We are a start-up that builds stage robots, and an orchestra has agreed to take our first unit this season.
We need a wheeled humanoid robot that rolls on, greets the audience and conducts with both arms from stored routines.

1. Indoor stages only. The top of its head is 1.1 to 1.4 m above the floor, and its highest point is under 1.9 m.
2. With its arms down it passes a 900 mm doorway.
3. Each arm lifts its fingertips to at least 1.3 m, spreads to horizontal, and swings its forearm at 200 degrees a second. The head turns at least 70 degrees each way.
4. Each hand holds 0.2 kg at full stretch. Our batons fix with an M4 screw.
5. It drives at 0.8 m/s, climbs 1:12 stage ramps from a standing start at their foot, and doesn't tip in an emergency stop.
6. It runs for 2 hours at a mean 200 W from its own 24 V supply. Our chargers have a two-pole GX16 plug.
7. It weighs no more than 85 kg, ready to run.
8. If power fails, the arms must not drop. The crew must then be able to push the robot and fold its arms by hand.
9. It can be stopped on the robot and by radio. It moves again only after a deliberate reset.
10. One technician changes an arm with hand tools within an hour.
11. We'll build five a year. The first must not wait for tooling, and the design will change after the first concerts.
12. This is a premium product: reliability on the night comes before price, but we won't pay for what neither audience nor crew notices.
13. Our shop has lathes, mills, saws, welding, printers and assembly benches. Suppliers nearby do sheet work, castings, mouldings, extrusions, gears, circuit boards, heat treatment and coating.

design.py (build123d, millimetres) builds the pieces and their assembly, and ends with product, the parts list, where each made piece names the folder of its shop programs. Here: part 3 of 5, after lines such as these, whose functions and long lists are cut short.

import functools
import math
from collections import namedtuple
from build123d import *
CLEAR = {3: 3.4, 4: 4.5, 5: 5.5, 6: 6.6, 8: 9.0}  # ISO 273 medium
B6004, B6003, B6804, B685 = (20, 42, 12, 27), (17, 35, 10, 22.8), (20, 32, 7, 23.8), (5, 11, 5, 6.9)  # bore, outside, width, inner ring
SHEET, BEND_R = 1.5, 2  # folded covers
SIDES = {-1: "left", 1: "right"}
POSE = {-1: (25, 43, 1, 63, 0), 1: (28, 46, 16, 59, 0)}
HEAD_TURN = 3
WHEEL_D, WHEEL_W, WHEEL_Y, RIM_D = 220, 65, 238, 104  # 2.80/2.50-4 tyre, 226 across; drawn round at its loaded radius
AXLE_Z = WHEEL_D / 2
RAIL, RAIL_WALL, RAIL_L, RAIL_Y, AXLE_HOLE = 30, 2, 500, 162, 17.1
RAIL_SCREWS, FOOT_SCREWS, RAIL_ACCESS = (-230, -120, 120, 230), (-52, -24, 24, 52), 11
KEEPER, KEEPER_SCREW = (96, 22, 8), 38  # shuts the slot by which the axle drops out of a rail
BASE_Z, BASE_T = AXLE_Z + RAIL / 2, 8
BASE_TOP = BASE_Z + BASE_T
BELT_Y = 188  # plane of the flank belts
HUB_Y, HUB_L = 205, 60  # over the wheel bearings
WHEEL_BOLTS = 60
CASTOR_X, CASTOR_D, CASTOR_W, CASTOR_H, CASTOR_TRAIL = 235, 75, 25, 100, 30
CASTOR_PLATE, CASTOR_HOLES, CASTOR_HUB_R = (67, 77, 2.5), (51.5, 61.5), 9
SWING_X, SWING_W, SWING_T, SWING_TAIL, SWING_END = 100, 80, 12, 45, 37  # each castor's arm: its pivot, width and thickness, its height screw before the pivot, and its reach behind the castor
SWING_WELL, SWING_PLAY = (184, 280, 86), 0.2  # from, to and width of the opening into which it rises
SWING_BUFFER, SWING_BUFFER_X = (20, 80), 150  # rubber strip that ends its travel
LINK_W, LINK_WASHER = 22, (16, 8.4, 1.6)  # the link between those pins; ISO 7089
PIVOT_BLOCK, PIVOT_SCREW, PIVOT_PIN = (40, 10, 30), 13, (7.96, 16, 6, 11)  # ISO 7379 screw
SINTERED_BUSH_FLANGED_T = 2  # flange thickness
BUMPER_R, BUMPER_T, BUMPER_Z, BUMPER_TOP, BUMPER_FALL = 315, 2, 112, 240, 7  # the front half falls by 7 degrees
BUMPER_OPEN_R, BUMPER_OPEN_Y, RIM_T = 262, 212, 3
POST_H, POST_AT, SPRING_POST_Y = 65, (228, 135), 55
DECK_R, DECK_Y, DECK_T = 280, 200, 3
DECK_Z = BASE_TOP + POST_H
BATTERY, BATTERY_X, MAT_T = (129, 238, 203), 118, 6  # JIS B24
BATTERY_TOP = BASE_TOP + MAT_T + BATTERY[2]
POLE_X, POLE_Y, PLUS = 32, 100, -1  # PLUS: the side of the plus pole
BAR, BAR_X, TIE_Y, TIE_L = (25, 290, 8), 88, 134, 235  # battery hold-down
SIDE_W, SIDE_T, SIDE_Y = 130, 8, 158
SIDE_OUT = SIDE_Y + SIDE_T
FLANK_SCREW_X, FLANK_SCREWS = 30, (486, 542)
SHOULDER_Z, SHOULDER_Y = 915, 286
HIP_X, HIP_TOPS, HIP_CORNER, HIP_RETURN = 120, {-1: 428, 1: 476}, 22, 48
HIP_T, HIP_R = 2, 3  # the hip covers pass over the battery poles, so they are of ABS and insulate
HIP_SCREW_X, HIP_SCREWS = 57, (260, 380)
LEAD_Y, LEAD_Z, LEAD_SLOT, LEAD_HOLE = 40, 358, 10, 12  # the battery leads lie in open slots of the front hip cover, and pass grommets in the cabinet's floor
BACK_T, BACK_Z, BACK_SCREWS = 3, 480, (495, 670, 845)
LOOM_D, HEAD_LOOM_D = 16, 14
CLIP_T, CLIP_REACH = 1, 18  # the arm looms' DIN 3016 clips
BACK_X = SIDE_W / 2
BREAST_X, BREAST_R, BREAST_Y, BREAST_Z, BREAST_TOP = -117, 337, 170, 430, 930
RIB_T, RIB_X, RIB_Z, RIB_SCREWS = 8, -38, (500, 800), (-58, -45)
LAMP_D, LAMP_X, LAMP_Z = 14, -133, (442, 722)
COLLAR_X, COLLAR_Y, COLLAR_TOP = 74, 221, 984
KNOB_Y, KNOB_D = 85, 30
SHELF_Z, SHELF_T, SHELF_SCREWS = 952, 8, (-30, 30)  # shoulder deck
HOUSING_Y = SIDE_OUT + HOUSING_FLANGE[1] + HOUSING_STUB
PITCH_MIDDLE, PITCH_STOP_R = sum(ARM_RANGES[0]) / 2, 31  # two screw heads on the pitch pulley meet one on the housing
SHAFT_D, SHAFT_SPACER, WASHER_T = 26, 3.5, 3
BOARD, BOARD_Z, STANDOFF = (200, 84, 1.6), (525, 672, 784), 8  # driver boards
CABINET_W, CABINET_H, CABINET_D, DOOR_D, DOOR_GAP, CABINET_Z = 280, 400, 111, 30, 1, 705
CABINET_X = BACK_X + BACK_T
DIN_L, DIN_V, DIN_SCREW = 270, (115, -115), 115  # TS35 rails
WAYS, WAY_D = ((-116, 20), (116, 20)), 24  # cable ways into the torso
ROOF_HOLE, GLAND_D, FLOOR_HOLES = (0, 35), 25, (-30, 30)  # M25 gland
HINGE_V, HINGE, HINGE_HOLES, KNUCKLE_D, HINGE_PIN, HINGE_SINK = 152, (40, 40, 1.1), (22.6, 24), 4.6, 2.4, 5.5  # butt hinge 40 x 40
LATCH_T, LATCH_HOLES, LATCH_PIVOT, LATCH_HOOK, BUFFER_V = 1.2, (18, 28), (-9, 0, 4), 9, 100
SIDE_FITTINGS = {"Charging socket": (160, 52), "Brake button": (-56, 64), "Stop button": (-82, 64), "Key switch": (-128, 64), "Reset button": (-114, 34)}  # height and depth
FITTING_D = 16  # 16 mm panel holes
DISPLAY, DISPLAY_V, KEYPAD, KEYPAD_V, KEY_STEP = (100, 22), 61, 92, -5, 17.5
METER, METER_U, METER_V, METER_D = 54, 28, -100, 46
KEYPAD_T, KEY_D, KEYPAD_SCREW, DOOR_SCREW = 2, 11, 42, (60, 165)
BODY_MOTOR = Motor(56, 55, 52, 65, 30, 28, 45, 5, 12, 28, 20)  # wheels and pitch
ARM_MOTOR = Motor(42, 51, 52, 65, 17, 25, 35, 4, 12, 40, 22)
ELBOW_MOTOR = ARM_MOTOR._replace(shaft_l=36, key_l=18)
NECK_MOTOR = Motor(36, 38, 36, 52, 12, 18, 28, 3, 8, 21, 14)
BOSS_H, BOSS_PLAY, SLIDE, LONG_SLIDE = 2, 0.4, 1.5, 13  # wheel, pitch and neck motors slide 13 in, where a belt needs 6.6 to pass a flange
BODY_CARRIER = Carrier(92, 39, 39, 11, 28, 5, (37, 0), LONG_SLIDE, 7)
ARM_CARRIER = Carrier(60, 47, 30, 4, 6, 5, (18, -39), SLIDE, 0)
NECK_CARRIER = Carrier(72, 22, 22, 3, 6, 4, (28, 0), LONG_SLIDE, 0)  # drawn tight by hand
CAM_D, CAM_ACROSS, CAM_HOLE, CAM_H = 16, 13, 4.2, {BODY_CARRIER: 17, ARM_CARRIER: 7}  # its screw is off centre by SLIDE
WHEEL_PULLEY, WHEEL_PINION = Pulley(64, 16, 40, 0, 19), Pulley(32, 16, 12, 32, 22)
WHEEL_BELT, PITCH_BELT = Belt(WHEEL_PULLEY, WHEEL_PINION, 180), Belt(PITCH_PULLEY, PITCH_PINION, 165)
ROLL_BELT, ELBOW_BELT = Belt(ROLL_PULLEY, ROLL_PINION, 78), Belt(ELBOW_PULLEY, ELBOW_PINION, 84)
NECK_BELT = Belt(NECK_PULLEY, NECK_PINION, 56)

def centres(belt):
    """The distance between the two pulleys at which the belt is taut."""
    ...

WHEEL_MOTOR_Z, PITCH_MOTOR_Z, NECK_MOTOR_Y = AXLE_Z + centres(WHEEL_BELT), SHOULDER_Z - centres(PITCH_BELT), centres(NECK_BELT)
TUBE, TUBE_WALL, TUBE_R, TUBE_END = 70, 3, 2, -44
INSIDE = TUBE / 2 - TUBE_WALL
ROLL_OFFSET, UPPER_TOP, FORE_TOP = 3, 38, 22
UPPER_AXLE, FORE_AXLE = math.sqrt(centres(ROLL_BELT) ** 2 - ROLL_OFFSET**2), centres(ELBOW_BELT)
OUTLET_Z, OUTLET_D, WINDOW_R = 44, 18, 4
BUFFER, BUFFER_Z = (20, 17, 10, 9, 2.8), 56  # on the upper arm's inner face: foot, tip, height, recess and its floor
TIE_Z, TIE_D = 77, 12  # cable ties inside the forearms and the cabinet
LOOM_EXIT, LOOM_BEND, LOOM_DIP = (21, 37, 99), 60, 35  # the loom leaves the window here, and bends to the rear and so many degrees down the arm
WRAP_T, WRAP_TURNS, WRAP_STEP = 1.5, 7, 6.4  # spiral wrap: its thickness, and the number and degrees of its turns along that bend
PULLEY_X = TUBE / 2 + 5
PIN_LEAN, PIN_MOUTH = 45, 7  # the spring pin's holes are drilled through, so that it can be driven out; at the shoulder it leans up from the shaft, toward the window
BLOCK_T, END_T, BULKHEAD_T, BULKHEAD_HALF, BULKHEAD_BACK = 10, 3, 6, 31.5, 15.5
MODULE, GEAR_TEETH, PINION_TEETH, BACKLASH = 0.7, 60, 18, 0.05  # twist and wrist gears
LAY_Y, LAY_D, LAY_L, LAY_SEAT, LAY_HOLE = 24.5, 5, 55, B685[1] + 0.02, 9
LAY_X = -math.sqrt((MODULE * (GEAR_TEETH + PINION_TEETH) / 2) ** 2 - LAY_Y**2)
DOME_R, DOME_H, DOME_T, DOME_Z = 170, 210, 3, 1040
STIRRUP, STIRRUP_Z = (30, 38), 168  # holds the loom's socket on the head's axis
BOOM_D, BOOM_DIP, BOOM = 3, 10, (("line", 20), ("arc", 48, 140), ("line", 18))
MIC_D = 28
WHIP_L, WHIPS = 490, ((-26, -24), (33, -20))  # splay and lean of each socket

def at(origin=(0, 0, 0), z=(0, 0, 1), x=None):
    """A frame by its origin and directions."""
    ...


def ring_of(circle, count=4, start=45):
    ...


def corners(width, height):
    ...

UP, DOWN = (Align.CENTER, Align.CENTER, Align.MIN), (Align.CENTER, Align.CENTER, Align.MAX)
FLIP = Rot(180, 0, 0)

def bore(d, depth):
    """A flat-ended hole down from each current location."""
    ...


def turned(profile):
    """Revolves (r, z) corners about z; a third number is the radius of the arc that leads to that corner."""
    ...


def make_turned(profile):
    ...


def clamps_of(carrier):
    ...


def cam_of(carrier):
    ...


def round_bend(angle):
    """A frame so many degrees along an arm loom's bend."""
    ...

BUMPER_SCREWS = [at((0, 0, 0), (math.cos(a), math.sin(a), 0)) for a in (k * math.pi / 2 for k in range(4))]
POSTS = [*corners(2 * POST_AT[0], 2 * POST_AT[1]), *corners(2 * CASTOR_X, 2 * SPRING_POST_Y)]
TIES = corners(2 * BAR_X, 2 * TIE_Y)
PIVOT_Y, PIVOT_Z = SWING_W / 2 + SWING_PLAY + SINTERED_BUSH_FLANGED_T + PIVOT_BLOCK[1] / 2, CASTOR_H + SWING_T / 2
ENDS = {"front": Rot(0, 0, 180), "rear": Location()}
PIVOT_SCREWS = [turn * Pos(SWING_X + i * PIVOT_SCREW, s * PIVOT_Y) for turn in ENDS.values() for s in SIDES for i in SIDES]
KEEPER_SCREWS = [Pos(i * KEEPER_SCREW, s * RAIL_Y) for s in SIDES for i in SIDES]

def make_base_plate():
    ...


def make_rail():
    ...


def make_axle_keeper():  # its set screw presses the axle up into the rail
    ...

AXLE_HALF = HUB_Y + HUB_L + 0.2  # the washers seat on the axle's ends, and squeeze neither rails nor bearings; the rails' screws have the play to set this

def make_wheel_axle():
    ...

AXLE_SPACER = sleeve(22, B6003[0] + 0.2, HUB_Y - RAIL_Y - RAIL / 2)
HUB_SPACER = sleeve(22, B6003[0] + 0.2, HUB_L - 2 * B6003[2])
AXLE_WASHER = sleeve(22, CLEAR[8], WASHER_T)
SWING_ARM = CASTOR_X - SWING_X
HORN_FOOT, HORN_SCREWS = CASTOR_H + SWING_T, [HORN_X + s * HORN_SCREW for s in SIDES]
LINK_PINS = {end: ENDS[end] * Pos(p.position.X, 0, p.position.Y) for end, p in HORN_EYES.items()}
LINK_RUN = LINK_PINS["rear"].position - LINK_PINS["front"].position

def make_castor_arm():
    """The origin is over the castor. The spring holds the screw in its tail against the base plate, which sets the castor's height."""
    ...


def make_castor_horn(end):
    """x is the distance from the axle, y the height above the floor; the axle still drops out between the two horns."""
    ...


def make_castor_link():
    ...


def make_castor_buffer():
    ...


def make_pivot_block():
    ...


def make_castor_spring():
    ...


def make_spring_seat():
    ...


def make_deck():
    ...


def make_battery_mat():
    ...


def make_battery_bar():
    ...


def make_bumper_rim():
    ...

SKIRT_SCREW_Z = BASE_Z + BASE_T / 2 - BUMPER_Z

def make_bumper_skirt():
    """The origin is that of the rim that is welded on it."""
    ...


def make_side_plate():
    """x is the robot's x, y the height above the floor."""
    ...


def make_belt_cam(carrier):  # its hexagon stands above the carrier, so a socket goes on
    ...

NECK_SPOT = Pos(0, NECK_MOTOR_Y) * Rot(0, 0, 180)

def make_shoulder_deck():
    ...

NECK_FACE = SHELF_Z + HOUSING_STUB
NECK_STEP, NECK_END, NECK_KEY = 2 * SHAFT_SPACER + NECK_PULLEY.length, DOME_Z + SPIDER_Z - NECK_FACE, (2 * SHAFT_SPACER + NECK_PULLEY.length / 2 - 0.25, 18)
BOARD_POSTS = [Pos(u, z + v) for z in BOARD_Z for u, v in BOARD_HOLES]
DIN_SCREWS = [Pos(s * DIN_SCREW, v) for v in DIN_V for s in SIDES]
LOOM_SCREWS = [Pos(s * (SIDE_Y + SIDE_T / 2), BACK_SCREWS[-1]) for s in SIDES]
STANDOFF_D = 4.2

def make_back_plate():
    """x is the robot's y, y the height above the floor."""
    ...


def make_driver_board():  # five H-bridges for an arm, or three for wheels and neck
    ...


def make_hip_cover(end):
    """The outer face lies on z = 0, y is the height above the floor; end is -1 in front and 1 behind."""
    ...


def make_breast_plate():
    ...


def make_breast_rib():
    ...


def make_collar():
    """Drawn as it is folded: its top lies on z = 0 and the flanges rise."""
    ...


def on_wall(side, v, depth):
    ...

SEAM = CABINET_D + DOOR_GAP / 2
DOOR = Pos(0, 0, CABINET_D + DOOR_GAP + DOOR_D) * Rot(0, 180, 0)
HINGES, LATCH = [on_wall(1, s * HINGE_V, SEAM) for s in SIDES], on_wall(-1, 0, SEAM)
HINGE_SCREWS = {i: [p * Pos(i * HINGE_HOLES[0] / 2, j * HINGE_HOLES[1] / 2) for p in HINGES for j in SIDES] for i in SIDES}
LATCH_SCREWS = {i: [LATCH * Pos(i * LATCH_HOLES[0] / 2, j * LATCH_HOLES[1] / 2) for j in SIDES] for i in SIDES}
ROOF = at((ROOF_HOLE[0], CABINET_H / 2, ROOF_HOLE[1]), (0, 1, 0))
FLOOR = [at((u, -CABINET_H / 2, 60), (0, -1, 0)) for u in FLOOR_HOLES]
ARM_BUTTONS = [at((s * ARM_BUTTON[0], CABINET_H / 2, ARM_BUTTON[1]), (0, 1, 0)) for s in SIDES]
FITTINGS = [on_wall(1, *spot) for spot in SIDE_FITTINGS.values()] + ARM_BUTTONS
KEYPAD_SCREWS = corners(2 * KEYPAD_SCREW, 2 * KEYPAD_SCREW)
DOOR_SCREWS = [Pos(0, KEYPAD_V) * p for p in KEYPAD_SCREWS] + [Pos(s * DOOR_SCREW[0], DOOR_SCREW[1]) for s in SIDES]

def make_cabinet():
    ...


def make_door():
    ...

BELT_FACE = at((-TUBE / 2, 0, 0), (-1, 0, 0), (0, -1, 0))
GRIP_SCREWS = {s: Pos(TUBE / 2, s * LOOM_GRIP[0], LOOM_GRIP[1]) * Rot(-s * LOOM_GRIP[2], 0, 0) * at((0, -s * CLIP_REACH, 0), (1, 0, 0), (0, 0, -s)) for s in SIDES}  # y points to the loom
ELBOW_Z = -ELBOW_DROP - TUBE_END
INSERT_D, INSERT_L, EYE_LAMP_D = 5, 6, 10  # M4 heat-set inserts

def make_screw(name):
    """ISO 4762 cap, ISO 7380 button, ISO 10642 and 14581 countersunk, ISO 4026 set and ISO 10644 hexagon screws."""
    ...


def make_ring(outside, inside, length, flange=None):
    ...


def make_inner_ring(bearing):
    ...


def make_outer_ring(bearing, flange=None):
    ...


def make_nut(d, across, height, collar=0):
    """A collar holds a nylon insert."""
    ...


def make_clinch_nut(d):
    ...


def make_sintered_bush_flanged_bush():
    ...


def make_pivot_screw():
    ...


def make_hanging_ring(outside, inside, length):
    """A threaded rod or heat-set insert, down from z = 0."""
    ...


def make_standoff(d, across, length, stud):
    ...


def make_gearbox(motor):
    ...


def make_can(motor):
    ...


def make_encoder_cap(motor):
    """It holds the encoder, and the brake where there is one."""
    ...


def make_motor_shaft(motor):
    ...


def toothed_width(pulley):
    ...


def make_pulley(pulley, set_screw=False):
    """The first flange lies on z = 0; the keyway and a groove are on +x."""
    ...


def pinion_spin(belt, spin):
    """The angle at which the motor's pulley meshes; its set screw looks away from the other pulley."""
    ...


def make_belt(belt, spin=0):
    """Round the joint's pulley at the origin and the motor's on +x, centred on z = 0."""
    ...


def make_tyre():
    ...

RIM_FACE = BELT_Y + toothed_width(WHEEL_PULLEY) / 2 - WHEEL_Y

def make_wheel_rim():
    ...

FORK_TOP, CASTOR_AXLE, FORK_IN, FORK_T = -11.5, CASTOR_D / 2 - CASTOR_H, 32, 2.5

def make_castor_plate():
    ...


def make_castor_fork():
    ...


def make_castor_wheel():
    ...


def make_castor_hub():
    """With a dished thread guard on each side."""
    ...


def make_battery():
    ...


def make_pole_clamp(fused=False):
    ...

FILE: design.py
def make_lamp_holder():
    """Stands on the breast plate; a socket on each side takes the tube along x."""
    with BuildPart() as holder:
        Box(22, 10, BREAST_X - LAMP_X + 6, align=UP)
        with Locations(FLIP):
            bore(3, 8)
        with Locations(*[at((s * 11, 0, BREAST_X - LAMP_X), (s, 0, 0)) for s in SIDES]):
            bore(5, 6)
    return holder.part


def make_tube_lamp():
    r, length = LAMP_D / 2, LAMP_Z[1] - LAMP_Z[0] - 22
    return make_turned([(0, -6), (2.5, -6), (2.5, 0), (r, 0), (r, length), (2.5, length), (2.5, length + 6), (0, length + 6)])


def make_knob():
    with BuildPart() as knob:
        turned([(0, -12), (2.5, -12), (2.5, 0), (7, 0), (8, 8), (KNOB_D / 2, 10), (KNOB_D / 2, 17), (KNOB_D / 2 - 3, 20, -3), (0, 20)])
        with Locations(*ring_of(KNOB_D + 6, 8)):
            Cylinder(4.5, 22, align=UP, mode=Mode.SUBTRACT)
    return knob.part


DIN = (35, 27, 7.5, 1)  # TS35 to EN 60715
DIN_UNITS = {  # rail, middle, width, height, depth
    "Safety relay": (0, -120.5, 22.5, 90, 100), "PLC": (0, -66, 84, 90, 76), "Motion modules": (0, 42, 130, 90, 76), "Brake battery": (0, 121, 26, 60, 96),
    "Precharge resistor": (1, -122, 18, 84, 58), "Converter": (1, -94, 36, 90, 84), "Radio receiver": (1, -57, 36, 86, 58),
    "Terminal block": (1, -18, 40, 50, 46), "Fuse terminals": (1, 20.5, 36, 60, 50), "Main breaker": (1, 48, 18, 84, 72), "Contactor": (1, 80, 45, 62, 60),
}


def make_din_rail():
    wide, hat, high, t = DIN
    with BuildPart() as rail:
        with BuildSketch(Plane.YZ):
            half = [(hat / 2, 0), (hat / 2, high - t), (wide / 2, high - t), (wide / 2, high), (hat / 2 - t, high), (hat / 2 - t, t)]
            Polygon(*half, *[(-y, z) for y, z in half[::-1]], align=None)
        extrude(amount=DIN_L / 2, both=True)
        with Locations(*[(s * DIN_SCREW, 0, t) for s in SIDES]):
            bore(CLEAR[4], t)
    return rail.part


def make_din_unit(name):
    _, _, width, height, depth = DIN_UNITS[name]
    wide, hat, high, t = DIN
    with BuildPart() as unit:
        with Locations((0, 0, high - 3)):
            Box(width, height, 0.7 * depth, align=UP)
            Box(width, 0.55 * height, depth, align=UP)
        with Locations((0, 0, high)):  # the clip
            Box(width, wide, t, align=DOWN, mode=Mode.SUBTRACT)
            Box(width, wide - 1.2, 4, align=DOWN, mode=Mode.SUBTRACT)
        with Locations(*[((k + 0.5 - width // 9 / 2) * 9, s * 0.4 * height, high - 3 + 0.7 * depth) for k in range(int(width // 9)) for s in SIDES]):
            bore(4, 4)  # screw terminals
    return unit.part


def make_leaf(side):
    """One half of a butt hinge across the door's seam; side -1 lies on the cabinet and holds the pin."""
    (length, width, thick), r = HINGE, KNUCKLE_D / 2
    knuckles = (0,) if side > 0 else (-length / 3, length / 3)
    with BuildPart() as leaf:
        with Locations((side * (width / 2 + r + 0.2) / 2, 0)):
            Box(width / 2 - r - 0.2, length, thick, align=UP)
        with Locations(*[(side * (r + 0.2) / 2, y, 0) for y in knuckles]):
            Box(r + 0.2, length / 3 - 0.15 * (side > 0), thick, align=UP)
        with Locations(*[at((0, y, r), (0, 1, 0)) for y in knuckles]):
            Cylinder(r, length / 3 - 0.15 * (side > 0))
        with Locations(at((0, 0, r), (0, 1, 0))):
            Cylinder(HINGE_PIN / 2 + 0.03 * (side > 0), length, mode=Mode.SUBTRACT if side > 0 else Mode.ADD)
        with Locations(*[(side * HINGE_HOLES[0] / 2, s * HINGE_HOLES[1] / 2, thick) for s in SIDES]):
            Cone(HINGE_SINK / 2 - thick, HINGE_SINK / 2, thick, align=DOWN, mode=Mode.SUBTRACT)
    return leaf.part


def make_latch_plate(side):
    """The latch's base on the cabinet (-1), or its keeper on the door."""
    with BuildPart() as plate:
        with Locations((side * LATCH_HOLES[0] / 2, 0)):
            Box(12, LATCH_HOLES[1] + 10, LATCH_T, align=UP)
            with Locations(*[(0, s * LATCH_HOLES[1] / 2, LATCH_T) for s in SIDES]):
                bore(CLEAR[3], LATCH_T)
        with Locations((LATCH_PIVOT[0] if side < 0 else LATCH_HOOK - 1.5, 0)):
            Box(3, 14, LATCH_PIVOT[2] + 1.2, align=UP)
        if side < 0:
            with Locations(at(LATCH_PIVOT, (0, 1, 0))):
                Cylinder(1, 17)
    return plate.part


def make_latch_lever():
    x, _, z = LATCH_PIVOT
    with BuildPart() as lever:
        with BuildSketch(Plane.XZ):
            Polygon((x - 2, z - 1.6), (LATCH_HOOK + 2, z - 1.6), (LATCH_HOOK + 2, z + 2.2), (LATCH_HOOK + 9, z + 5), (LATCH_HOOK + 9, z + 6.2), (LATCH_HOOK + 2, z + 3.4), (x - 2, z + 3.4), align=None)
            with Locations((x, z)):
                Circle(1.05, mode=Mode.SUBTRACT)
        extrude(amount=8.4, both=True)
        with Locations((LATCH_HOOK, 0, z + 2.2)):
            Box(30, 14.4, 6, align=(Align.MAX, Align.CENTER, Align.MAX), mode=Mode.SUBTRACT)
    return lever.part


def make_door_buffer():
    """Sits on the cabinet's rim at x = 0; the shut door presses it in by 0.2."""
    with BuildPart() as buffer:
        with Locations((DOOR_GAP + 0.2, 0, -SHEET / 2)):
            Box(6, 40, SHEET + 1.6, align=(Align.MAX, Align.CENTER, Align.CENTER))
        Box(6, 40, SHEET, align=(Align.MAX, Align.CENTER, Align.MAX), mode=Mode.SUBTRACT)
    return buffer.part


def make_fitting(name):
    """Parts for a 16 mm panel hole."""
    front = {"Stop button": [(10, 0), (10, 5), (6, 5), (6, 10), (14, 10), (14, 14), (0, 19, -30)], "Brake button": [(9, 0), (9, 3), (6, 3), (6, 7), (0, 8, -20)],
             "Key switch": [(10, 0), (10, 4), (8, 6), (3, 6), (3, 3), (0, 3)], "Charging socket": [(10, 0), (10, 2), (8, 2), (8, 8), (6.5, 8), (6.5, 1), (0, 1)]}[name]
    return make_turned([(0, -26), (7, -26), (7, -12), (FITTING_D / 2, -12), (FITTING_D / 2, 0), *front])


GLAND_H, HEAD_PLUG_L = 30, 40
HEAD_SOCKET = [(0, -12), (6, -12), (6, -7.5), (8, -7.5), (8, -2.5), (9.5, -2.5), (9.5, 0), (FITTING_D / 2, 0), (FITTING_D / 2, 11.5), (6.6, 11.5), (6.6, 0.8), (0, 0.8)]  # GX16
HEAD_PLUG = [(0, 1), (6.45, 1), (6.45, 11.5), (FITTING_D / 2, 11.5), (FITTING_D / 2, 6.5), (9.5, 6.5), (9.5, 20), (8.5, 20), (8.5, 32), (7, 34), (7, HEAD_PLUG_L), (0, HEAD_PLUG_L)]
ARM_BUFFER = [(CLEAR[4] / 2, 0), (BUFFER[0] / 2, 0), (BUFFER[1] / 2, BUFFER[2]), (BUFFER[3] / 2, BUFFER[2]), (BUFFER[3] / 2, BUFFER[4]), (CLEAR[4] / 2, BUFFER[4])]


def make_gland():
    with BuildPart() as gland:
        turned([(0, -9), (GLAND_D / 2, -9), (GLAND_D / 2, GLAND_H - 5), (GLAND_D / 2 - 4, GLAND_H, -6), (0, GLAND_H)])
        for z, height in ((0, 7), (11, 12)):
            with BuildSketch(Plane.XY.offset(z)):
                RegularPolygon(15, 6, major_radius=False)
            extrude(amount=height)
        Cylinder(HEAD_LOOM_D / 2, 3 * GLAND_H, mode=Mode.SUBTRACT)
    return gland.part


def make_display():
    with BuildPart() as display:
        Box(*DISPLAY, 3, align=UP)
        with Locations((0, 0, 3)):
            Box(DISPLAY[0] - 16, DISPLAY[1] - 8, 0.6, align=DOWN, mode=Mode.SUBTRACT)
        Box(DISPLAY[0] - 4.4, DISPLAY[1] - 4.4, 22, align=DOWN)
        with Locations((0, 0, -SHEET - 0.1)):
            Box(DISPLAY[0] - 3, 8, 2, align=DOWN)  # spring clips
    return display.part


def make_key_mat(play=0):
    """The keypad's 25 keys, on the mat that lies inside it."""
    with BuildPart() as mat:
        with BuildSketch(Plane.XY.offset(KEYPAD_T / 2)):
            RectangleRounded(4 * KEY_STEP + KEY_D + 2, 4 * KEY_STEP + KEY_D + 2, KEY_D / 2 + 1)
        extrude(amount=0.3, both=True)
        with Locations((0, 0, KEYPAD_T / 2)), GridLocations(KEY_STEP, KEY_STEP, 5, 5):
            Cylinder(KEY_D / 2 + play, KEYPAD_T / 2 + 4, align=UP)
    return mat.part


def make_keypad():
    keys = make_key_mat(0.2)
    with BuildPart() as pad:
        with BuildSketch():
            RectangleRounded(KEYPAD, KEYPAD, 4)
            with Locations(*KEYPAD_SCREWS):
                Circle(CLEAR[3] / 2, mode=Mode.SUBTRACT)
        extrude(amount=KEYPAD_T)
        add(keys, mode=Mode.SUBTRACT)
        Box(26, 8, 10, align=DOWN)
    return pad.part


def make_meter():
    with BuildPart() as meter:
        Box(METER, METER, 10, align=UP)
        chamfer(meter.edges().group_by(Axis.Z)[-1], 1.5)
        with Locations((0, 8, 10)):
            Box(METER - 8, 28, 1, align=DOWN, mode=Mode.SUBTRACT)
        with Locations((0, -15, 10)):
            Cylinder(4, 1, align=UP)
        with Locations(*[Pos(0, -15, 9) * Rot(0, 0, 7 * k) * Pos(0, 32) for k in range(-5, 6)]):
            Box(0.6, 4, 0.3, align=DOWN, mode=Mode.SUBTRACT)  # the scale's ticks
        with Locations(Pos(0, -15, 9) * Rot(0, 0, -24) * Pos(0, 20)):
            Box(0.8, 22, 0.6, align=UP)  # the needle
        Cylinder(METER_D / 2 - 0.2, 22, align=DOWN)
        with Locations((0, 0, -SHEET - 0.1)):
            Box(METER_D + 0.8, 6, 2, align=DOWN)  # spring clips
    return meter.part


def make_grommet(hole, wall=SHEET):
    r = hole / 2
    return make_turned([(0.75 * r, -wall - 2), (r, -wall - 2), (1.1 * r, -wall - 0.5), (1.1 * r, -wall), (r, -wall), (r, 0), (r + 3, 0), (r + 3, 2), (0.75 * r, 2)])


def make_edge_guard(window):
    """Lines a cable window in an arm's wall."""
    width, height = window[2:]
    with BuildPart() as guard:
        for z, depth, lip in ((0, 1, 2), (-TUBE_WALL, TUBE_WALL, 0), (-TUBE_WALL - 1, 1, 0.8)):
            with BuildSketch(Plane.XY.offset(z)):
                RectangleRounded(width + 2 * lip, height + 2 * lip, WINDOW_R + lip)
                RectangleRounded(width - 2, height - 2, WINDOW_R - 1, mode=Mode.SUBTRACT)
            extrude(amount=depth)
    return guard.part


def tie_height(d):
    return d / 2 + 3


def make_tie_mount(d):
    """The cables run through its tie along y."""
    with BuildPart() as mount:
        Box(19, 19, 1.5, align=UP)
        Box(8, 8, 3, align=UP)
        with Locations(at((0, 0, tie_height(d)), (0, 1, 0))):
            Cylinder(d / 2 + 1, 3.6)
            Cylinder(d / 2, 19, mode=Mode.SUBTRACT)
    return mount.part


def make_loom_clip():
    """Its screw is at the origin; the loom runs along x."""
    with BuildPart() as clip:
        with Locations((0, CLIP_REACH)):
            Box(10, CLIP_REACH + 6, CLIP_T, align=(Align.CENTER, Align.MAX, Align.MIN))
        with Locations(at((0, CLIP_REACH, -LOOM_D / 2), (1, 0, 0))):
            Cylinder(LOOM_D / 2 + CLIP_T, 10)
            Cylinder(LOOM_D / 2, 10, mode=Mode.SUBTRACT)
        with Locations((0, 0, CLIP_T)):
            bore(CLEAR[4], CLIP_T)
    return clip.part


def make_spiral_wrap():
    """The loom enters it at the origin along y, and bends toward x."""
    bend, inside = Axis((LOOM_BEND, 0, 0), (0, 0, -1)), LOOM_D / 2 - 0.3  # it squeezes the loom
    with BuildPart() as wrap:
        for start, arc, thick in [(0, WRAP_TURNS * WRAP_STEP, WRAP_T / 3), *[((k + 0.15) * WRAP_STEP, 0.7 * WRAP_STEP, WRAP_T) for k in range(WRAP_TURNS)]]:
            with BuildSketch(Plane(round_bend(start) * Rot(90, 0, 0))) as turn:
                Circle(inside + thick)
                Circle(inside, mode=Mode.SUBTRACT)
            revolve(turn.sketch, bend, arc)
    return wrap.part


def make_eye_lamp():
    return make_turned([(0, -22), (EYE_LAMP_D / 2, -22), (EYE_LAMP_D / 2, 0), (15, 0), (15, 3), (9, 3), (0, 9, -10)])


def make_whip():
    steps = [(0, -6), (2, -6), (2, 0), (3, 0), (3, 170), (2.2, 170), (2.2, 335), (1.5, 335), (1.5, WHIP_L - 6), (2.8, WHIP_L - 6), (2.8, WHIP_L), (0, WHIP_L)]
    return make_turned(steps)


def make_microphone():
    with BuildPart() as foam:
        Sphere(MIC_D / 2)
        with Locations(FLIP * Pos(0, 0, MIC_D / 2)):
            bore(BOOM_D, MIC_D / 2)
    return foam.part


# ================================================================ where the pieces go
Arm = namedtuple("Arm", "tag side shoulder upper lug fore hand")
Link = namedtuple("Link", "place body motor lay output holder axle belt joint twist")


def arm_frames(s):
    pitch, roll, twist, elbow, wrist = POSE[s]
    shoulder = Pos(0, s * SHOULDER_Y, SHOULDER_Z) * Rot(0, pitch, 0)
    upper = shoulder * Rot(s * roll, 0, 0) * Pos(0, -s * ROLL_OFFSET, -UPPER_AXLE)
    lug = upper * Pos(0, 0, TUBE_END) * Rot(0, 0, s * twist)
    fore = lug * Pos(0, 0, ELBOW_Z) * Rot(0, elbow, 0) * Pos(0, 0, -FORE_AXLE)
    return Arm(SIDES[s], s, shoulder, upper, lug, fore * Rot(0, 0, s * 90), fore * Pos(0, 0, TUBE_END) * Rot(0, 0, s * wrist))

ARMS = [arm_frames(s) for s in SIDES]
# axle: z points to the belt, x to the pin's mouth
UPPERS = [Link(a.upper, f"{a.tag} upper arm", f"{a.tag} roll rotor", f"{a.tag} twist rotor", a.lug, f"{a.tag} shoulder",
               a.shoulder * Rot(a.side * PIN_LEAN, 0, 0) * at(z=(-1, 0, 0), x=(0, a.side, 0)), ROLL_BELT, f"{a.tag} roll", f"{a.tag} lug") for a in ARMS]
FORES = [Link(a.fore, f"{a.tag} forearm", f"{a.tag} elbow rotor", f"{a.tag} wrist rotor", a.hand * Rot(0, 0, a.side * 90), f"{a.tag} lug",
              a.lug * at((0, 0, ELBOW_Z), (0, -a.side, 0), (1, 0, 0)), ELBOW_BELT, f"{a.tag} elbow", f"{a.tag} hand") for a in ARMS]
LINKS = UPPERS + FORES
HEAD = Pos(0, 0, DOME_Z) * Rot(0, 0, HEAD_TURN)
NECK = Pos(0, 0, NECK_FACE) * Rot(0, 0, HEAD_TURN)
REAR = at((CABINET_X, 0, CABINET_Z), (1, 0, 0), (0, 1, 0))
FRONT = REAR * DOOR * Rot(0, 180, 0)  # the door's outer face
BACK_WALL = at((BACK_X, 0, 0), (1, 0, 0), (0, 1, 0))
RIM = Pos(0, 0, BUMPER_TOP - RIM_T)
BATTERIES = [Rot(0, 0, turn) * Pos(BATTERY_X, 0, BASE_TOP + MAT_T) for turn in (180, 0)]
CLAMPS = {s: [b * Pos(POLE_X, s * POLE_Y, BATTERY[2] + 5) * Rot(0, 0, 90 - 90 * s) for b in BATTERIES] for s in SIDES}
LOOM_CLIPS = [BACK_WALL * p * Pos(0, 0, BACK_T) for p in LOOM_SCREWS]
ARM_GRIPS = [(k.body, k.place * GRIP_SCREWS[s]) for s, k in zip(SIDES, UPPERS)]
ARM_CLIPS = [(body, p * Pos(0, 0, -TUBE_WALL - CLIP_T)) for body, p in ARM_GRIPS]
WRAPS = [(k.body, k.place * Pos(LOOM_EXIT[0], s * LOOM_EXIT[1], LOOM_EXIT[2]) * Rot(0, LOOM_DIP, 0) * Rot(90 - 90 * s, 0, 0)) for s, k in zip(SIDES, UPPERS)]
LEAVES = {-1: "frame", 1: "door"}
DOOR_TIES = [(body, REAR * on_wall(1, v, SEAM) * Pos(i * 13.5, 0, -SHEET) * FLIP) for (i, body), v in zip(LEAVES.items(), (-25, 85))]
CASTORS = {"front": Pos(-CASTOR_X, 0, CASTOR_H), "rear": Pos(CASTOR_X, 0, CASTOR_H)}
CASTOR_WHEELS = [(f"{end} castor wheel", p * at((-CASTOR_TRAIL, 0, CASTOR_AXLE), (0, 1, 0))) for end, p in CASTORS.items()]
SWINGS = [(f"{end} castor arm", turn * CASTORS["rear"]) for end, turn in ENDS.items()]
PIVOTS = [(body, p * Pos(-SWING_ARM, 0, SWING_T / 2)) for body, p in SWINGS]
SPRING_SEATS = [*[(body, p * Pos(0, 0, SWING_T)) for body, p in SWINGS], *[("frame", p * Pos(0, 0, DECK_Z - CASTOR_H) * FLIP) for _, p in SWINGS]]
LINK_Y = SWING_T / 2 + SWING_PLAY + SINTERED_BUSH_FLANGED_T
HANDS = [(k.twist, a.hand * Pos(0, 0, -END_T)) for k, a in zip(FORES, ARMS)]
HEAD_INLET = Pos(0, 0, STIRRUP_Z) * FLIP


def flank(s, y, z=0, x=0):
    """A frame on the robot's side whose z points outward."""
    return at((x, s * y, z), (0, s, 0), (1, 0, 0))


PITCHES = [Pos(0, a.side * (HOUSING_Y - SHOULDER_Y), 0) * a.shoulder * at(z=(0, a.side, 0), x=(1, 0, 0)) for a in ARMS]
JOURNALS = [*[(f"{a.tag} shoulder", p) for a, p in zip(ARMS, PITCHES)], ("head", NECK)]
HOUSINGS = [*[Pos(0, s * HOUSING_Y, SHOULDER_Z) * Rot(0, PITCH_MIDDLE, 0) * at(z=(0, -s, 0), x=(1, 0, 0)) for s in SIDES], Pos(0, 0, NECK_FACE) * FLIP]
Stage = namedtuple("Stage", "belt body rotor pulley carrier mount face plane spin pinion")


def stage(belt, body, rotor, pulley, carrier, foot, turn=0):
    """A belt stage between a pulley and the motor whose carrier lies at foot; the motor's socket looks along the y of foot."""
    middle, face = toothed_width(belt.pulley) / 2, foot * Pos(0, 0, carrier.sunk)
    centre, axis = (pulley * Pos(0, 0, middle)).position, pulley.z_axis.direction
    across = face.position - centre
    plane = at(centre, axis, across - axis * across.dot(axis))
    groove = (plane.inverse() * pulley).x_axis.direction
    spin = math.degrees(math.atan2(groove.Y, groove.X))
    wheel = plane * Pos(centres(belt), 0) * Rot(0, 0, pinion_spin(belt, spin))
    return Stage(belt, body, rotor, pulley, carrier, foot * Rot(0, 0, turn), face, plane, spin, wheel * Pos(0, 0, -middle))


def shaft_of(drive):
    return at(drive.face.position, drive.face.z_axis.direction, drive.pinion.x_axis.direction)


def upright(s, z):
    """A frame on a side plate's outer face whose y points up."""
    return at((0, s * SIDE_OUT, z), (0, s, 0), (-s, 0, 0))


WHEEL_STAGES = [stage(WHEEL_BELT, "frame", f"{tag} wheel rotor", flank(s, BELT_Y - toothed_width(WHEEL_PULLEY) / 2, AXLE_Z), BODY_CARRIER, upright(s, WHEEL_MOTOR_Z), 180) for s, tag in SIDES.items()]
PITCH_STAGES = [stage(PITCH_BELT, "frame", f"{a.tag} pitch rotor", p * Pos(0, 0, SHAFT_SPACER), BODY_CARRIER, upright(a.side, PITCH_MOTOR_Z)) for a, p in zip(ARMS, PITCHES)]
BODY_STAGES = WHEEL_STAGES + PITCH_STAGES
ARM_STAGES = [stage(k.belt, k.body, k.motor, k.axle * Pos(0, 0, PULLEY_X), ARM_CARRIER, k.place * BELT_FACE) for k in LINKS]
NECK_STAGE = stage(NECK_BELT, "frame", "neck rotor", NECK * Pos(0, 0, NECK_STEP) * FLIP, NECK_CARRIER, Pos(0, 0, SHELF_Z + SHELF_T) * NECK_SPOT)
DRIVES = {"Wheel": (BODY_MOTOR, WHEEL_STAGES), "Pitch": (BODY_MOTOR, PITCH_STAGES), "Roll": (ARM_MOTOR, ARM_STAGES[:2]), "Elbow": (ELBOW_MOTOR, ARM_STAGES[2:]), "Neck": (NECK_MOTOR, [NECK_STAGE])}
PINION_SCREW = 5


def lay_shaft(link):
    """The lay shaft's frame, turned so that a tooth of its pinion stands in a gap of the gear."""
    toward = math.degrees(math.atan2(LAY_Y, LAY_X))
    gap = (link.place.inverse() * link.output).x_axis.direction
    spin = toward + 180 + 180 / PINION_TEETH + (toward - math.degrees(math.atan2(gap.Y, gap.X))) * GEAR_TEETH / PINION_TEETH
    return link.place * Pos(LAY_X, LAY_Y) * Rot(0, 0, 90 + spin % (360 / PINION_TEETH) - 90 % (360 / PINION_TEETH))


LAY_Z = TUBE_END + BLOCK_T - B685[2]
SCREWS = {  # those in the gearmotors, the arms' walls and the frame go in with thread lock too; that would craze the hip covers' ABS, so their screws have a nylon patch
    "Rail screw with thread lock": "ISO4762 M6x10", "Foot screw": "ISO4762 M5x20", "Castor screw with thread lock": "ISO4762 M8x12", "Horn screw with thread lock": "ISO4762 M5x25",
    "Axle screw with thread lock": "ISO4762 M8x16", "Wheel pulley screw with thread lock": "ISO4762 M6x16",
    "Deck screw": "ISO7380 M5x12", "Bumper screw": "ISO7380 M4x10", "Body motor screw": "ISO10642 M5x12", "Housing screw": "ISO10642 M5x12", "Shaft screw with thread lock": "ISO4762 M8x16",
    "Frame screw": "ISO7380 M4x16", "Back plate screw with thread lock": "ISO7380 M4x12", "Hip screw with nylon patch": "ISO7380 M4x10", "Board screw": "ISO7380 M3x8", "Cabinet screw with thread lock": "ISO7380 M4x8",
    "Hinge screw": "ISO14581 M3x5", "Latch screw": "ISO7380 M3x5", "Lamp screw": "ISO7380 M3x8", "Collar screw with thread lock": "ISO7380 M5x12", "Neck motor screw": "ISO10642 M3x10",
    "Pulley set screw with thread lock": "ISO4026 M4x5", "Arm motor screw": "ISO10642 M4x12", "Wall screw": "ISO10642 M3x10", "End plate screw": "ISO10642 M3x10", "Twist motor screw": "ISO10642 M3x10",
    "Gear screw with thread lock": "ISO7380 M3x12", "Cap screw with thread lock": "ISO10642 M5x12", "Hand screw with thread lock": "ISO4762 M4x20",
    "Head plate screw with thread lock": "ISO7380 M4x12", "Dome screw": "ISO7380 M4x12", "Bezel screw": "ISO7380 M3x12", "Ear screw with thread lock": "ISO7380 M5x30", "Mast screw": "ISO7380 M4x12",
    "Keeper screw": "ISO4762 M5x45", "Keeper set screw with thread lock": "ISO4026 M8x16", "Castor height screw with thread lock": "ISO4026 M8x25", "Pivot block screw": "ISO10642 M5x20",
    "Lower seat screw": "ISO10642 M5x20", "Upper seat screw": "ISO7380 M5x12", "Body carrier screw": "ISO10644 M5x20", "Arm carrier screw": "ISO10644 M5x16", "Neck carrier screw": "ISO10644 M4x10",
    "Cam screw": "ISO4762 M4x12", "Body cam screw": "ISO4762 M4x25", "Neck housing screw": "ISO7380 M5x12", "Housing stop screw": "ISO4762 M5x12", "Pitch stop screw": "ISO4762 M5x12", "Neck stop screw": "ISO4762 M6x8",
    "Pillar screw": "ISO7380 M3x12", "Flank screw": "ISO7380 M4x8", "Buffer screw": "ISO7380 M4x8", "Clip screw": "ISO7380 M4x12", "Door screw": "ISO7380 M3x6",
}
PLACES, BODIES = {}, {"frame": []}


def placed(name, piece, places):
    """The copies of a piece. A place is a frame on the robot's frame, or (body, frame)."""
    copies = []
    for body, place in (p if isinstance(p, tuple) else ("frame", p) for p in places):
        PLACES.setdefault(name, []).append(place)
        BODIES.setdefault(body, []).append(f"{name}-{len(PLACES[name])}")
        copies.append(place * piece)
    return copies


def screws(name, places):
    return placed(name, make_screw(SCREWS[name]), places)


def motor_part(drive, part, make):
    motor, stages = DRIVES[drive]
    return placed(f"{drive} motor {part}", make(motor), [(d.rotor, shaft_of(d)) if part == "shaft" else (d.body, d.face) for d in stages])


def motor_screws(name, motor, stages):
    return screws(name, [(d.body, d.mount * p * Pos(0, 0, d.carrier.thick)) for d in stages for p in ring_of(motor.bolts)])


def carrier_screws(name, stages):
    return screws(name, [(d.body, d.mount * p * Pos(0, 0, d.carrier.thick)) for d in stages for p in clamps_of(d.carrier)])


def belt_cams(name, stages):
    return placed(name, make_belt_cam(stages[0].carrier), [(d.body, d.mount * cam_of(d.carrier) * Pos(-SLIDE, 0)) for d in stages])


def cam_screws(name, stages):
    return screws(name, [(d.body, d.mount * cam_of(d.carrier) * Pos(0, 0, CAM_H[d.carrier])) for d in stages])


def pinions(drive):
    stages = DRIVES[drive][1]
    return placed(f"{drive} motor pulley", make_pulley(stages[0].belt.pinion, True), [(d.rotor, d.pinion) for d in stages])


def belt_name(drive, k):
    return "Neck belt" if drive == "Neck" else f"{('Left', 'Right')[k]} {drive.lower()} belt"


def belt_of(drive, k):
    d = DRIVES[drive][1][k]
    return placed(belt_name(drive, k), make_belt(d.belt, d.spin), [(d.body, d.plane)])


def din_place(name):
    return REAR * Pos(DIN_UNITS[name][1], DIN_V[DIN_UNITS[name][0]], SHEET)


def din_unit(name):
    return placed(name, make_din_unit(name), [din_place(name)])


def on_head(places):
    return [("head", HEAD * p) for p in places]


def guard_places(links, cuts):
    wall, (x, z, _, _) = cuts[-1][0]
    return [(k.body, k.place * flank(s * wall, TUBE / 2, cuts[1] + z, x)) for s, k in zip(SIDES, links)]


def both_ends(frame, reach):
    return [frame * turn * Pos(0, 0, reach) for turn in (Location(), FLIP)]


if __name__ == "__main__":
    assembly = Compound(children=[
        *placed("Base plate", make_base_plate(), [Pos(0, 0, BASE_Z)]),  # Base plate
        *placed("Rail", make_rail(), [Pos(0, s * RAIL_Y, AXLE_Z) for s in SIDES]),  # Rail
        *screws("Rail screw with thread lock", [Pos(x, s * RAIL_Y, BASE_Z - RAIL_WALL) * FLIP for s in SIDES for x in RAIL_SCREWS]),  # Rail screw with thread lock
        *screws("Foot screw", [Pos(x, s * RAIL_Y, BASE_Z - RAIL_WALL) * FLIP for s in SIDES for x in FOOT_SCREWS]),  # Foot screw
        *placed("Wheel axle", make_wheel_axle(), [flank(1, 0, AXLE_Z)]),  # Wheel axle
        *placed("Axle keeper", make_axle_keeper(), [Pos(0, s * RAIL_Y, BASE_Z - RAIL) for s in SIDES]),  # Axle keeper
        *screws("Keeper screw", [Pos(0, 0, BASE_Z - RAIL - KEEPER[2]) * p * FLIP for p in KEEPER_SCREWS]),  # Keeper screw
        *screws("Keeper set screw with thread lock", [Pos(0, s * RAIL_Y, AXLE_Z - B6003[0] / 2 - 16) * FLIP for s in SIDES]),  # Keeper set screw with thread lock
        *placed("Axle spacer", make_turned(AXLE_SPACER), [flank(s, RAIL_Y + RAIL / 2, AXLE_Z) for s in SIDES]),  # Axle spacer
        *placed("Hub spacer", make_turned(HUB_SPACER), [flank(s, HUB_Y + B6003[2], AXLE_Z) for s in SIDES]),  # Hub spacer
        *placed("Axle washer", make_turned(AXLE_WASHER), [flank(s, AXLE_HALF, AXLE_Z) for s in SIDES]),  # Axle washer
        *screws("Axle screw with thread lock", [flank(s, AXLE_HALF + WASHER_T, AXLE_Z) for s in SIDES]),  # Axle screw with thread lock
        *placed("Wheel bearing inner", make_inner_ring(B6003), [flank(s, y, AXLE_Z) for s in SIDES for y in (HUB_Y, HUB_Y + HUB_L - B6003[2])]),  # Wheel bearing inner
        *placed("Wheel bearing outer", make_outer_ring(B6003), [(f"{t} wheel", flank(s, y, AXLE_Z)) for s, t in SIDES.items() for y in (HUB_Y, HUB_Y + HUB_L - B6003[2])]),  # Wheel bearing outer
        *placed("Wheel rim", make_wheel_rim(), [(f"{t} wheel", flank(s, WHEEL_Y, AXLE_Z)) for s, t in SIDES.items()]),  # Wheel rim
        *placed("Tyre", make_tyre(), [(f"{t} wheel", flank(s, WHEEL_Y, AXLE_Z)) for s, t in SIDES.items()]),  # Tyre
        *placed("Wheel pulley", make_pulley(WHEEL_PULLEY), [(f"{t} wheel", d.pulley) for t, d in zip(SIDES.values(), WHEEL_STAGES)]),  # Wheel pulley
        *screws("Wheel pulley screw with thread lock", [(f"{t} wheel", flank(s, WHEEL_Y + RIM_FACE - 6, AXLE_Z) * p * FLIP) for s, t in SIDES.items() for p in ring_of(WHEEL_BOLTS)]),  # Wheel pulley screw with thread lock
        *placed("Castor arm", make_castor_arm(), SWINGS),  # Castor arm
        *screws("Castor height screw with thread lock", [(body, p * Pos(-SWING_TAIL, 0, BASE_Z - 25 - PIVOT_Z) * FLIP) for body, p in PIVOTS]),  # Castor height screw with thread lock
        *placed("Pivot block", make_pivot_block(), [turn * Pos(SWING_X, s * PIVOT_Y, BASE_Z) * Rot(0, 0, 90 + 90 * s) for turn in ENDS.values() for s in SIDES]),  # Pivot block
        *screws("Pivot block screw", [Pos(0, 0, BASE_TOP) * p for p in PIVOT_SCREWS]),  # Pivot block screw
        *placed("Pivot bush", make_sintered_bush_flanged_bush(), [p * flank(s, PIVOT_Y - PIVOT_BLOCK[1] / 2) * FLIP for _, p in PIVOTS for s in SIDES]),  # Pivot bush
        *placed("Pivot screw with thread lock", make_pivot_screw(), [(body, p * flank(s, SWING_W / 2)) for body, p in PIVOTS for s in SIDES]),  # Pivot screw with thread lock
        *placed("Front castor horn", make_castor_horn("front"), [("front castor arm", ENDS["front"] * flank(-1, -SWING_T / 2))]),  # Front castor horn
        *placed("Rear castor horn", make_castor_horn("rear"), [("rear castor arm", ENDS["rear"] * flank(-1, -SWING_T / 2))]),  # Rear castor horn
        *screws("Horn screw with thread lock", [(body, p * Pos(x - CASTOR_X, 0) * FLIP) for body, p in SWINGS for x in HORN_SCREWS]),  # Horn screw with thread lock
        *placed("Castor link", make_castor_link(), [("castor link", at(LINK_PINS["front"].position + Vector(0, LINK_Y + SWING_T), (0, -1, 0), LINK_RUN))]),  # Castor link
        *placed("Link bush", make_sintered_bush_flanged_bush(), [("castor link", Pos(p.position) * flank(1, LINK_Y) * FLIP) for p in LINK_PINS.values()]),  # Link bush
        *placed("Link washer", make_ring(*LINK_WASHER), [("castor link", Pos(p.position) * flank(1, LINK_Y + SWING_T)) for p in LINK_PINS.values()]),  # Link washer
        *placed("Link screw with thread lock", make_pivot_screw(), [(f"{end} castor arm", Pos(p.position) * flank(1, SWING_T / 2)) for end, p in LINK_PINS.items()]),  # Link screw with thread lock
        *placed("Castor buffer", make_castor_buffer(), [turn * Pos(SWING_BUFFER_X, 0, BASE_Z - MAT_T) for turn in ENDS.values()]),  # Castor buffer
        *placed("Spring seat", make_spring_seat(), SPRING_SEATS),  # Spring seat
        *screws("Lower seat screw", [(body, p * FLIP) for body, p in SWINGS]),  # Lower seat screw
        *screws("Upper seat screw", [turn * Pos(CASTOR_X, 0, DECK_Z + DECK_T) for turn in ENDS.values()]),  # Upper seat screw
        *placed("Castor spring", make_castor_spring(), [p for _, p in SPRING_SEATS[:2]]),  # Castor spring
        *placed("Castor plate", make_castor_plate(), [(f"{end} castor arm", p) for end, p in CASTORS.items()]),  # Castor plate
        *placed("Castor fork", make_castor_fork(), [(f"{end} castor", p) for end, p in CASTORS.items()]),  # Castor fork
        *placed("Castor wheel", make_castor_wheel(), CASTOR_WHEELS),  # Castor wheel
        *placed("Castor hub", make_castor_hub(), CASTOR_WHEELS),  # Castor hub
        *screws("Castor screw with thread lock", [(f"{end} castor arm", c * p * Pos(0, 0, -CASTOR_PLATE[2]) * FLIP) for end, c in CASTORS.items() for p in corners(*CASTOR_HOLES)]),  # Castor screw with thread lock
        *placed("Deck post", make_standoff(5, 8, POST_H, BASE_T), [Pos(0, 0, BASE_TOP) * p for p in POSTS]),  # Deck post
        *placed("Deck", make_deck(), [Pos(0, 0, DECK_Z)]),  # Deck
        *screws("Deck screw", [Pos(0, 0, DECK_Z + DECK_T) * p for p in POSTS]),  # Deck screw
        *placed("Battery mat", make_battery_mat(), [p * Pos(0, 0, -MAT_T) for p in BATTERIES]),  # Battery mat
        *placed("Battery", make_battery(), BATTERIES),  # Battery
        *placed("Pole clamp", make_pole_clamp(), CLAMPS[-PLUS]),  # Pole clamp
        *placed("Fused pole clamp", make_pole_clamp(True), CLAMPS[PLUS]),  # Fused pole clamp
        *placed("Battery bar", make_battery_bar(), [Pos(s * BAR_X, 0, BATTERY_TOP) for s in SIDES]),  # Battery bar
        *placed("Battery tie rod", make_hanging_ring(6, 0, TIE_L), [Pos(0, 0, BASE_Z + TIE_L) * p for p in TIES]),  # Battery tie rod
        *placed("Battery nut", make_nut(6, 10, 5.2, 1.8), [Pos(0, 0, BATTERY_TOP + BAR[2]) * p for p in TIES]),  # Battery nut
        *placed("Bumper rim", make_bumper_rim(), [RIM]),  # Bumper rim
        *placed("Bumper skirt", make_bumper_skirt(), [RIM]),  # Bumper skirt
        *screws("Bumper screw", [Pos(0, 0, BUMPER_Z + SKIRT_SCREW_Z) * p * Pos(0, 0, BUMPER_R) for p in BUMPER_SCREWS]),  # Bumper screw
        *placed("Side plate", make_side_plate(), [at((0, y, 0), (0, -1, 0), (1, 0, 0)) for y in (-SIDE_Y, SIDE_OUT)]),  # Side plate
        *screws("Flank screw", [flank(s, SIDE_OUT, z, i * FLANK_SCREW_X) for s in SIDES for i in SIDES for z in FLANK_SCREWS]),  # Flank screw
        *placed("Shoulder deck", make_shoulder_deck(), [Pos(0, 0, SHELF_Z)]),  # Shoulder deck
        *placed("Breast rib", make_breast_rib(), [Pos(0, 0, z) for z in RIB_Z]),  # Breast rib
        *screws("Frame screw", [flank(s, SIDE_OUT, z, x) for z, row in [(SHELF_Z + SHELF_T / 2, SHELF_SCREWS), *[(z + RIB_T / 2, RIB_SCREWS) for z in RIB_Z]] for s in SIDES for x in row]),  # Frame screw
        *placed("Breast plate", make_breast_plate(), [Location()]),  # Breast plate
        *placed("Tube lamp", make_tube_lamp(), [Pos(LAMP_X, 0, LAMP_Z[0] + 11)]),  # Tube lamp
        *placed("Lamp holder", make_lamp_holder(), [at((BREAST_X, 0, z), (-1, 0, 0), (0, 0, 1)) for z in LAMP_Z]),  # Lamp holder
        *screws("Lamp screw", [at((BREAST_X + SHEET + 0.02, 0, z), (1, 0, 0)) for z in LAMP_Z]),  # Lamp screw
        *placed("Front hip cover", make_hip_cover(-1), [at((-HIP_X, 0, 0), (1, 0, 0), (0, 1, 0))]),  # Front hip cover
        *placed("Rear hip cover", make_hip_cover(1), [at((HIP_X, 0, 0), (-1, 0, 0), (0, -1, 0))]),  # Rear hip cover
        *screws("Hip screw with nylon patch", [flank(s, SIDE_OUT + HIP_T, z, end * HIP_SCREW_X) for end in SIDES for s in SIDES for z in HIP_SCREWS]),  # Hip screw with nylon patch
        *placed("Collar", make_collar(), [Pos(0, 0, COLLAR_TOP) * FLIP]),  # Collar
        *placed("Collar knob", make_knob(), [at((-COLLAR_X, s * KNOB_Y, SHELF_Z + SHELF_T / 2), (-1, 0, 0)) for s in SIDES]),  # Collar knob
        *screws("Collar screw with thread lock", [at((COLLAR_X, s * KNOB_Y, SHELF_Z + SHELF_T / 2), (1, 0, 0)) for s in SIDES]),  # Collar screw with thread lock
        *placed("Back plate", make_back_plate(), [BACK_WALL]),  # Back plate
        *placed("Loom clip", make_loom_clip(), LOOM_CLIPS + ARM_CLIPS),  # Loom clip
        *screws("Clip screw", ARM_GRIPS),  # Clip screw
        *placed("Clip nut", make_nut(4, 7, 3.2, 1.8), [(body, p * FLIP) for body, p in ARM_CLIPS]),  # Clip nut
        *placed("Cabinet nut", make_clinch_nut(4), [BACK_WALL * Pos(0, CABINET_Z) * p * FLIP for p in DIN_SCREWS]),  # Cabinet nut
        *screws("Back plate screw with thread lock", [BACK_WALL * Pos(s * (SIDE_Y + SIDE_T / 2), z, BACK_T + CLIP_T * (z == BACK_SCREWS[-1])) for s in SIDES for z in BACK_SCREWS]),  # Back plate screw with thread lock
        *placed("Board standoff", make_ring(STANDOFF_D, 3, STANDOFF + BACK_T - 1), [BACK_WALL * p * Pos(0, 0, BACK_T) * FLIP for p in BOARD_POSTS]),  # Board standoff
        *placed("Wheel driver board", make_driver_board(), [BACK_WALL * Pos(0, BOARD_Z[0], 1 - STANDOFF) * Rot(0, 180, 0)]),  # Wheel driver board
        *placed("Driver board", make_driver_board(), [BACK_WALL * Pos(0, z, 1 - STANDOFF) * Rot(0, 180, 0) for z in BOARD_Z[1:]]),  # Driver board
        *screws("Board screw", [BACK_WALL * p * Pos(0, 0, 1 - STANDOFF - BOARD[2]) * FLIP for p in BOARD_POSTS]),  # Board screw
        *placed("Cabinet", make_cabinet(), [REAR]),  # Cabinet
        *screws("Cabinet screw with thread lock", [REAR * p * Pos(0, 0, SHEET + DIN[3]) for p in DIN_SCREWS]),  # Cabinet screw with thread lock
        *placed("DIN rail", make_din_rail(), [REAR * Pos(0, v, SHEET) for v in DIN_V]),  # DIN rail
        *din_unit("Safety relay"),  # Safety relay
        *din_unit("Precharge resistor"),  # Precharge resistor
        *din_unit("PLC"),  # PLC
        *din_unit("Motion modules"),  # Motion modules
        *din_unit("Converter"),  # Converter
        *din_unit("Radio receiver"),  # Radio receiver
        *din_unit("Terminal block"),  # Terminal block
        *din_unit("Fuse terminals"),  # Fuse terminals
        *din_unit("Main breaker"),  # Main breaker
        *din_unit("Contactor"),  # Contactor
        *din_unit("Brake battery"),  # Brake battery
        *placed("Grommet", make_grommet(WAY_D), [REAR * Pos(u, v, SHEET) for u, v in WAYS]),  # Grommet
        *placed("Loom gland", make_gland(), [REAR * ROOF]),  # Loom gland
        *placed("Gland nut", make_nut(GLAND_D, 30, 5), [REAR * ROOF * Pos(0, 0, -SHEET) * FLIP]),  # Gland nut
        *placed("Lead grommet", make_grommet(LEAD_HOLE), [REAR * p for p in FLOOR]),  # Lead grommet
        *placed("Charging socket", make_fitting("Charging socket"), [REAR * on_wall(1, *SIDE_FITTINGS["Charging socket"])]),  # Charging socket
        *placed("Brake button", make_fitting("Brake button"), [REAR * on_wall(1, *SIDE_FITTINGS["Brake button"])]),  # Brake button
        *placed("Stop button", make_fitting("Stop button"), [REAR * on_wall(1, *SIDE_FITTINGS["Stop button"])]),  # Stop button
        *placed("Key switch", make_fitting("Key switch"), [REAR * on_wall(1, *SIDE_FITTINGS["Key switch"])]),  # Key switch
        *placed("Reset button", make_fitting("Brake button"), [REAR * on_wall(1, *SIDE_FITTINGS["Reset button"])]),  # Reset button
        *placed("Arm brake button", make_fitting("Brake button"), [REAR * p for p in ARM_BUTTONS]),  # Arm brake button
        *placed("Panel nut", make_nut(FITTING_D, 19, 3), [REAR * p * Pos(0, 0, -SHEET) * FLIP for p in FITTINGS]),  # Panel nut
        *placed("Cabinet door", make_door(), [("door", REAR * DOOR)]),  # Cabinet door
        *placed("Door buffer", make_door_buffer(), [REAR * on_wall(-1, s * BUFFER_V, CABINET_D) for s in SIDES]),  # Door buffer
        *placed("Hinge leaf", make_leaf(-1), [REAR * p for p in HINGES]),  # Hinge leaf
        *placed("Hinge door leaf", make_leaf(1), [("door", REAR * p) for p in HINGES]),  # Hinge door leaf
        *placed("Door latch", make_latch_plate(-1), [REAR * LATCH]),  # Door latch
        *placed("Latch lever", make_latch_lever(), [("latch lever", REAR * LATCH)]),  # Latch lever
        *placed("Latch keeper", make_latch_plate(1), [("door", REAR * LATCH)]),  # Latch keeper
        *placed("Hinge nut", make_clinch_nut(3), [(body, REAR * p * Pos(0, 0, -SHEET) * FLIP) for i, body in LEAVES.items() for p in HINGE_SCREWS[i] + LATCH_SCREWS[i]]),  # Hinge nut
        *screws("Hinge screw", [(body, REAR * p * Pos(0, 0, HINGE[2])) for i, body in LEAVES.items() for p in HINGE_SCREWS[i]]),  # Hinge screw
        *screws("Latch screw", [(body, REAR * p * Pos(0, 0, LATCH_T)) for i, body in LEAVES.items() for p in LATCH_SCREWS[i]]),  # Latch screw
        *placed("Tie mount", make_tie_mount(TIE_D), [*[(k.body, k.place * at((INSIDE, 0, TIE_Z), (-1, 0, 0), (0, 1, 0))) for k in FORES], *DOOR_TIES]),  # Tie mount
        *placed("Display", make_display(), [("door", FRONT * Pos(0, DISPLAY_V))]),  # Display
        *placed("Keypad", make_keypad(), [("door", FRONT * Pos(0, KEYPAD_V))]),  # Keypad
        *placed("Key mat", make_key_mat(), [("door", FRONT * Pos(0, KEYPAD_V))]),  # Key mat
        *placed("Door nut", make_clinch_nut(3), [("door", FRONT * p * Pos(0, 0, -SHEET) * FLIP) for p in DOOR_SCREWS]),  # Door nut

        *screws("Door screw", [("door", FRONT * p * Pos(0, 0, KEYPAD_T * (k < len(KEYPAD_SCREWS)))) for k, p in enumerate(DOOR_SCREWS)]),  # Door screw
        *placed("Panel meter", make_meter(), [("door", FRONT * Pos(s * METER_U, METER_V)) for s in SIDES]),  # Panel meter
        *motor_part("Wheel", "gearbox", make_gearbox),  # Wheel motor gearbox
        *motor_part("Wheel", "can", make_can),  # Wheel motor can
        *motor_part("Wheel", "encoder", make_encoder_cap),  # Wheel motor encoder
        *motor_part("Wheel", "shaft", make_motor_shaft),  # Wheel motor shaft
        *pinions("Wheel"),  # Wheel motor pulley
        *motor_part("Pitch", "gearbox", make_gearbox),  # Pitch motor gearbox
        *motor_part("Pitch", "can", make_can),  # Pitch motor can
        *motor_part("Pitch", "encoder", make_encoder_cap),  # Pitch motor encoder
        *motor_part("Pitch", "shaft", make_motor_shaft),  # Pitch motor shaft
        *pinions("Pitch"),  # Pitch motor pulley
        *motor_part("Roll", "gearbox", make_gearbox),  # Roll motor gearbox
        *motor_part("Roll", "can", make_can),  # Roll motor can
        *motor_part("Roll", "encoder", make_encoder_cap),  # Roll motor encoder
        *motor_part("Roll", "shaft", make_motor_shaft),  # Roll motor shaft
        *pinions("Roll"),  # Roll motor pulley
        *motor_part("Elbow", "gearbox", make_gearbox),  # Elbow motor gearbox
        *motor_part("Elbow", "can", make_can),  # Elbow motor can
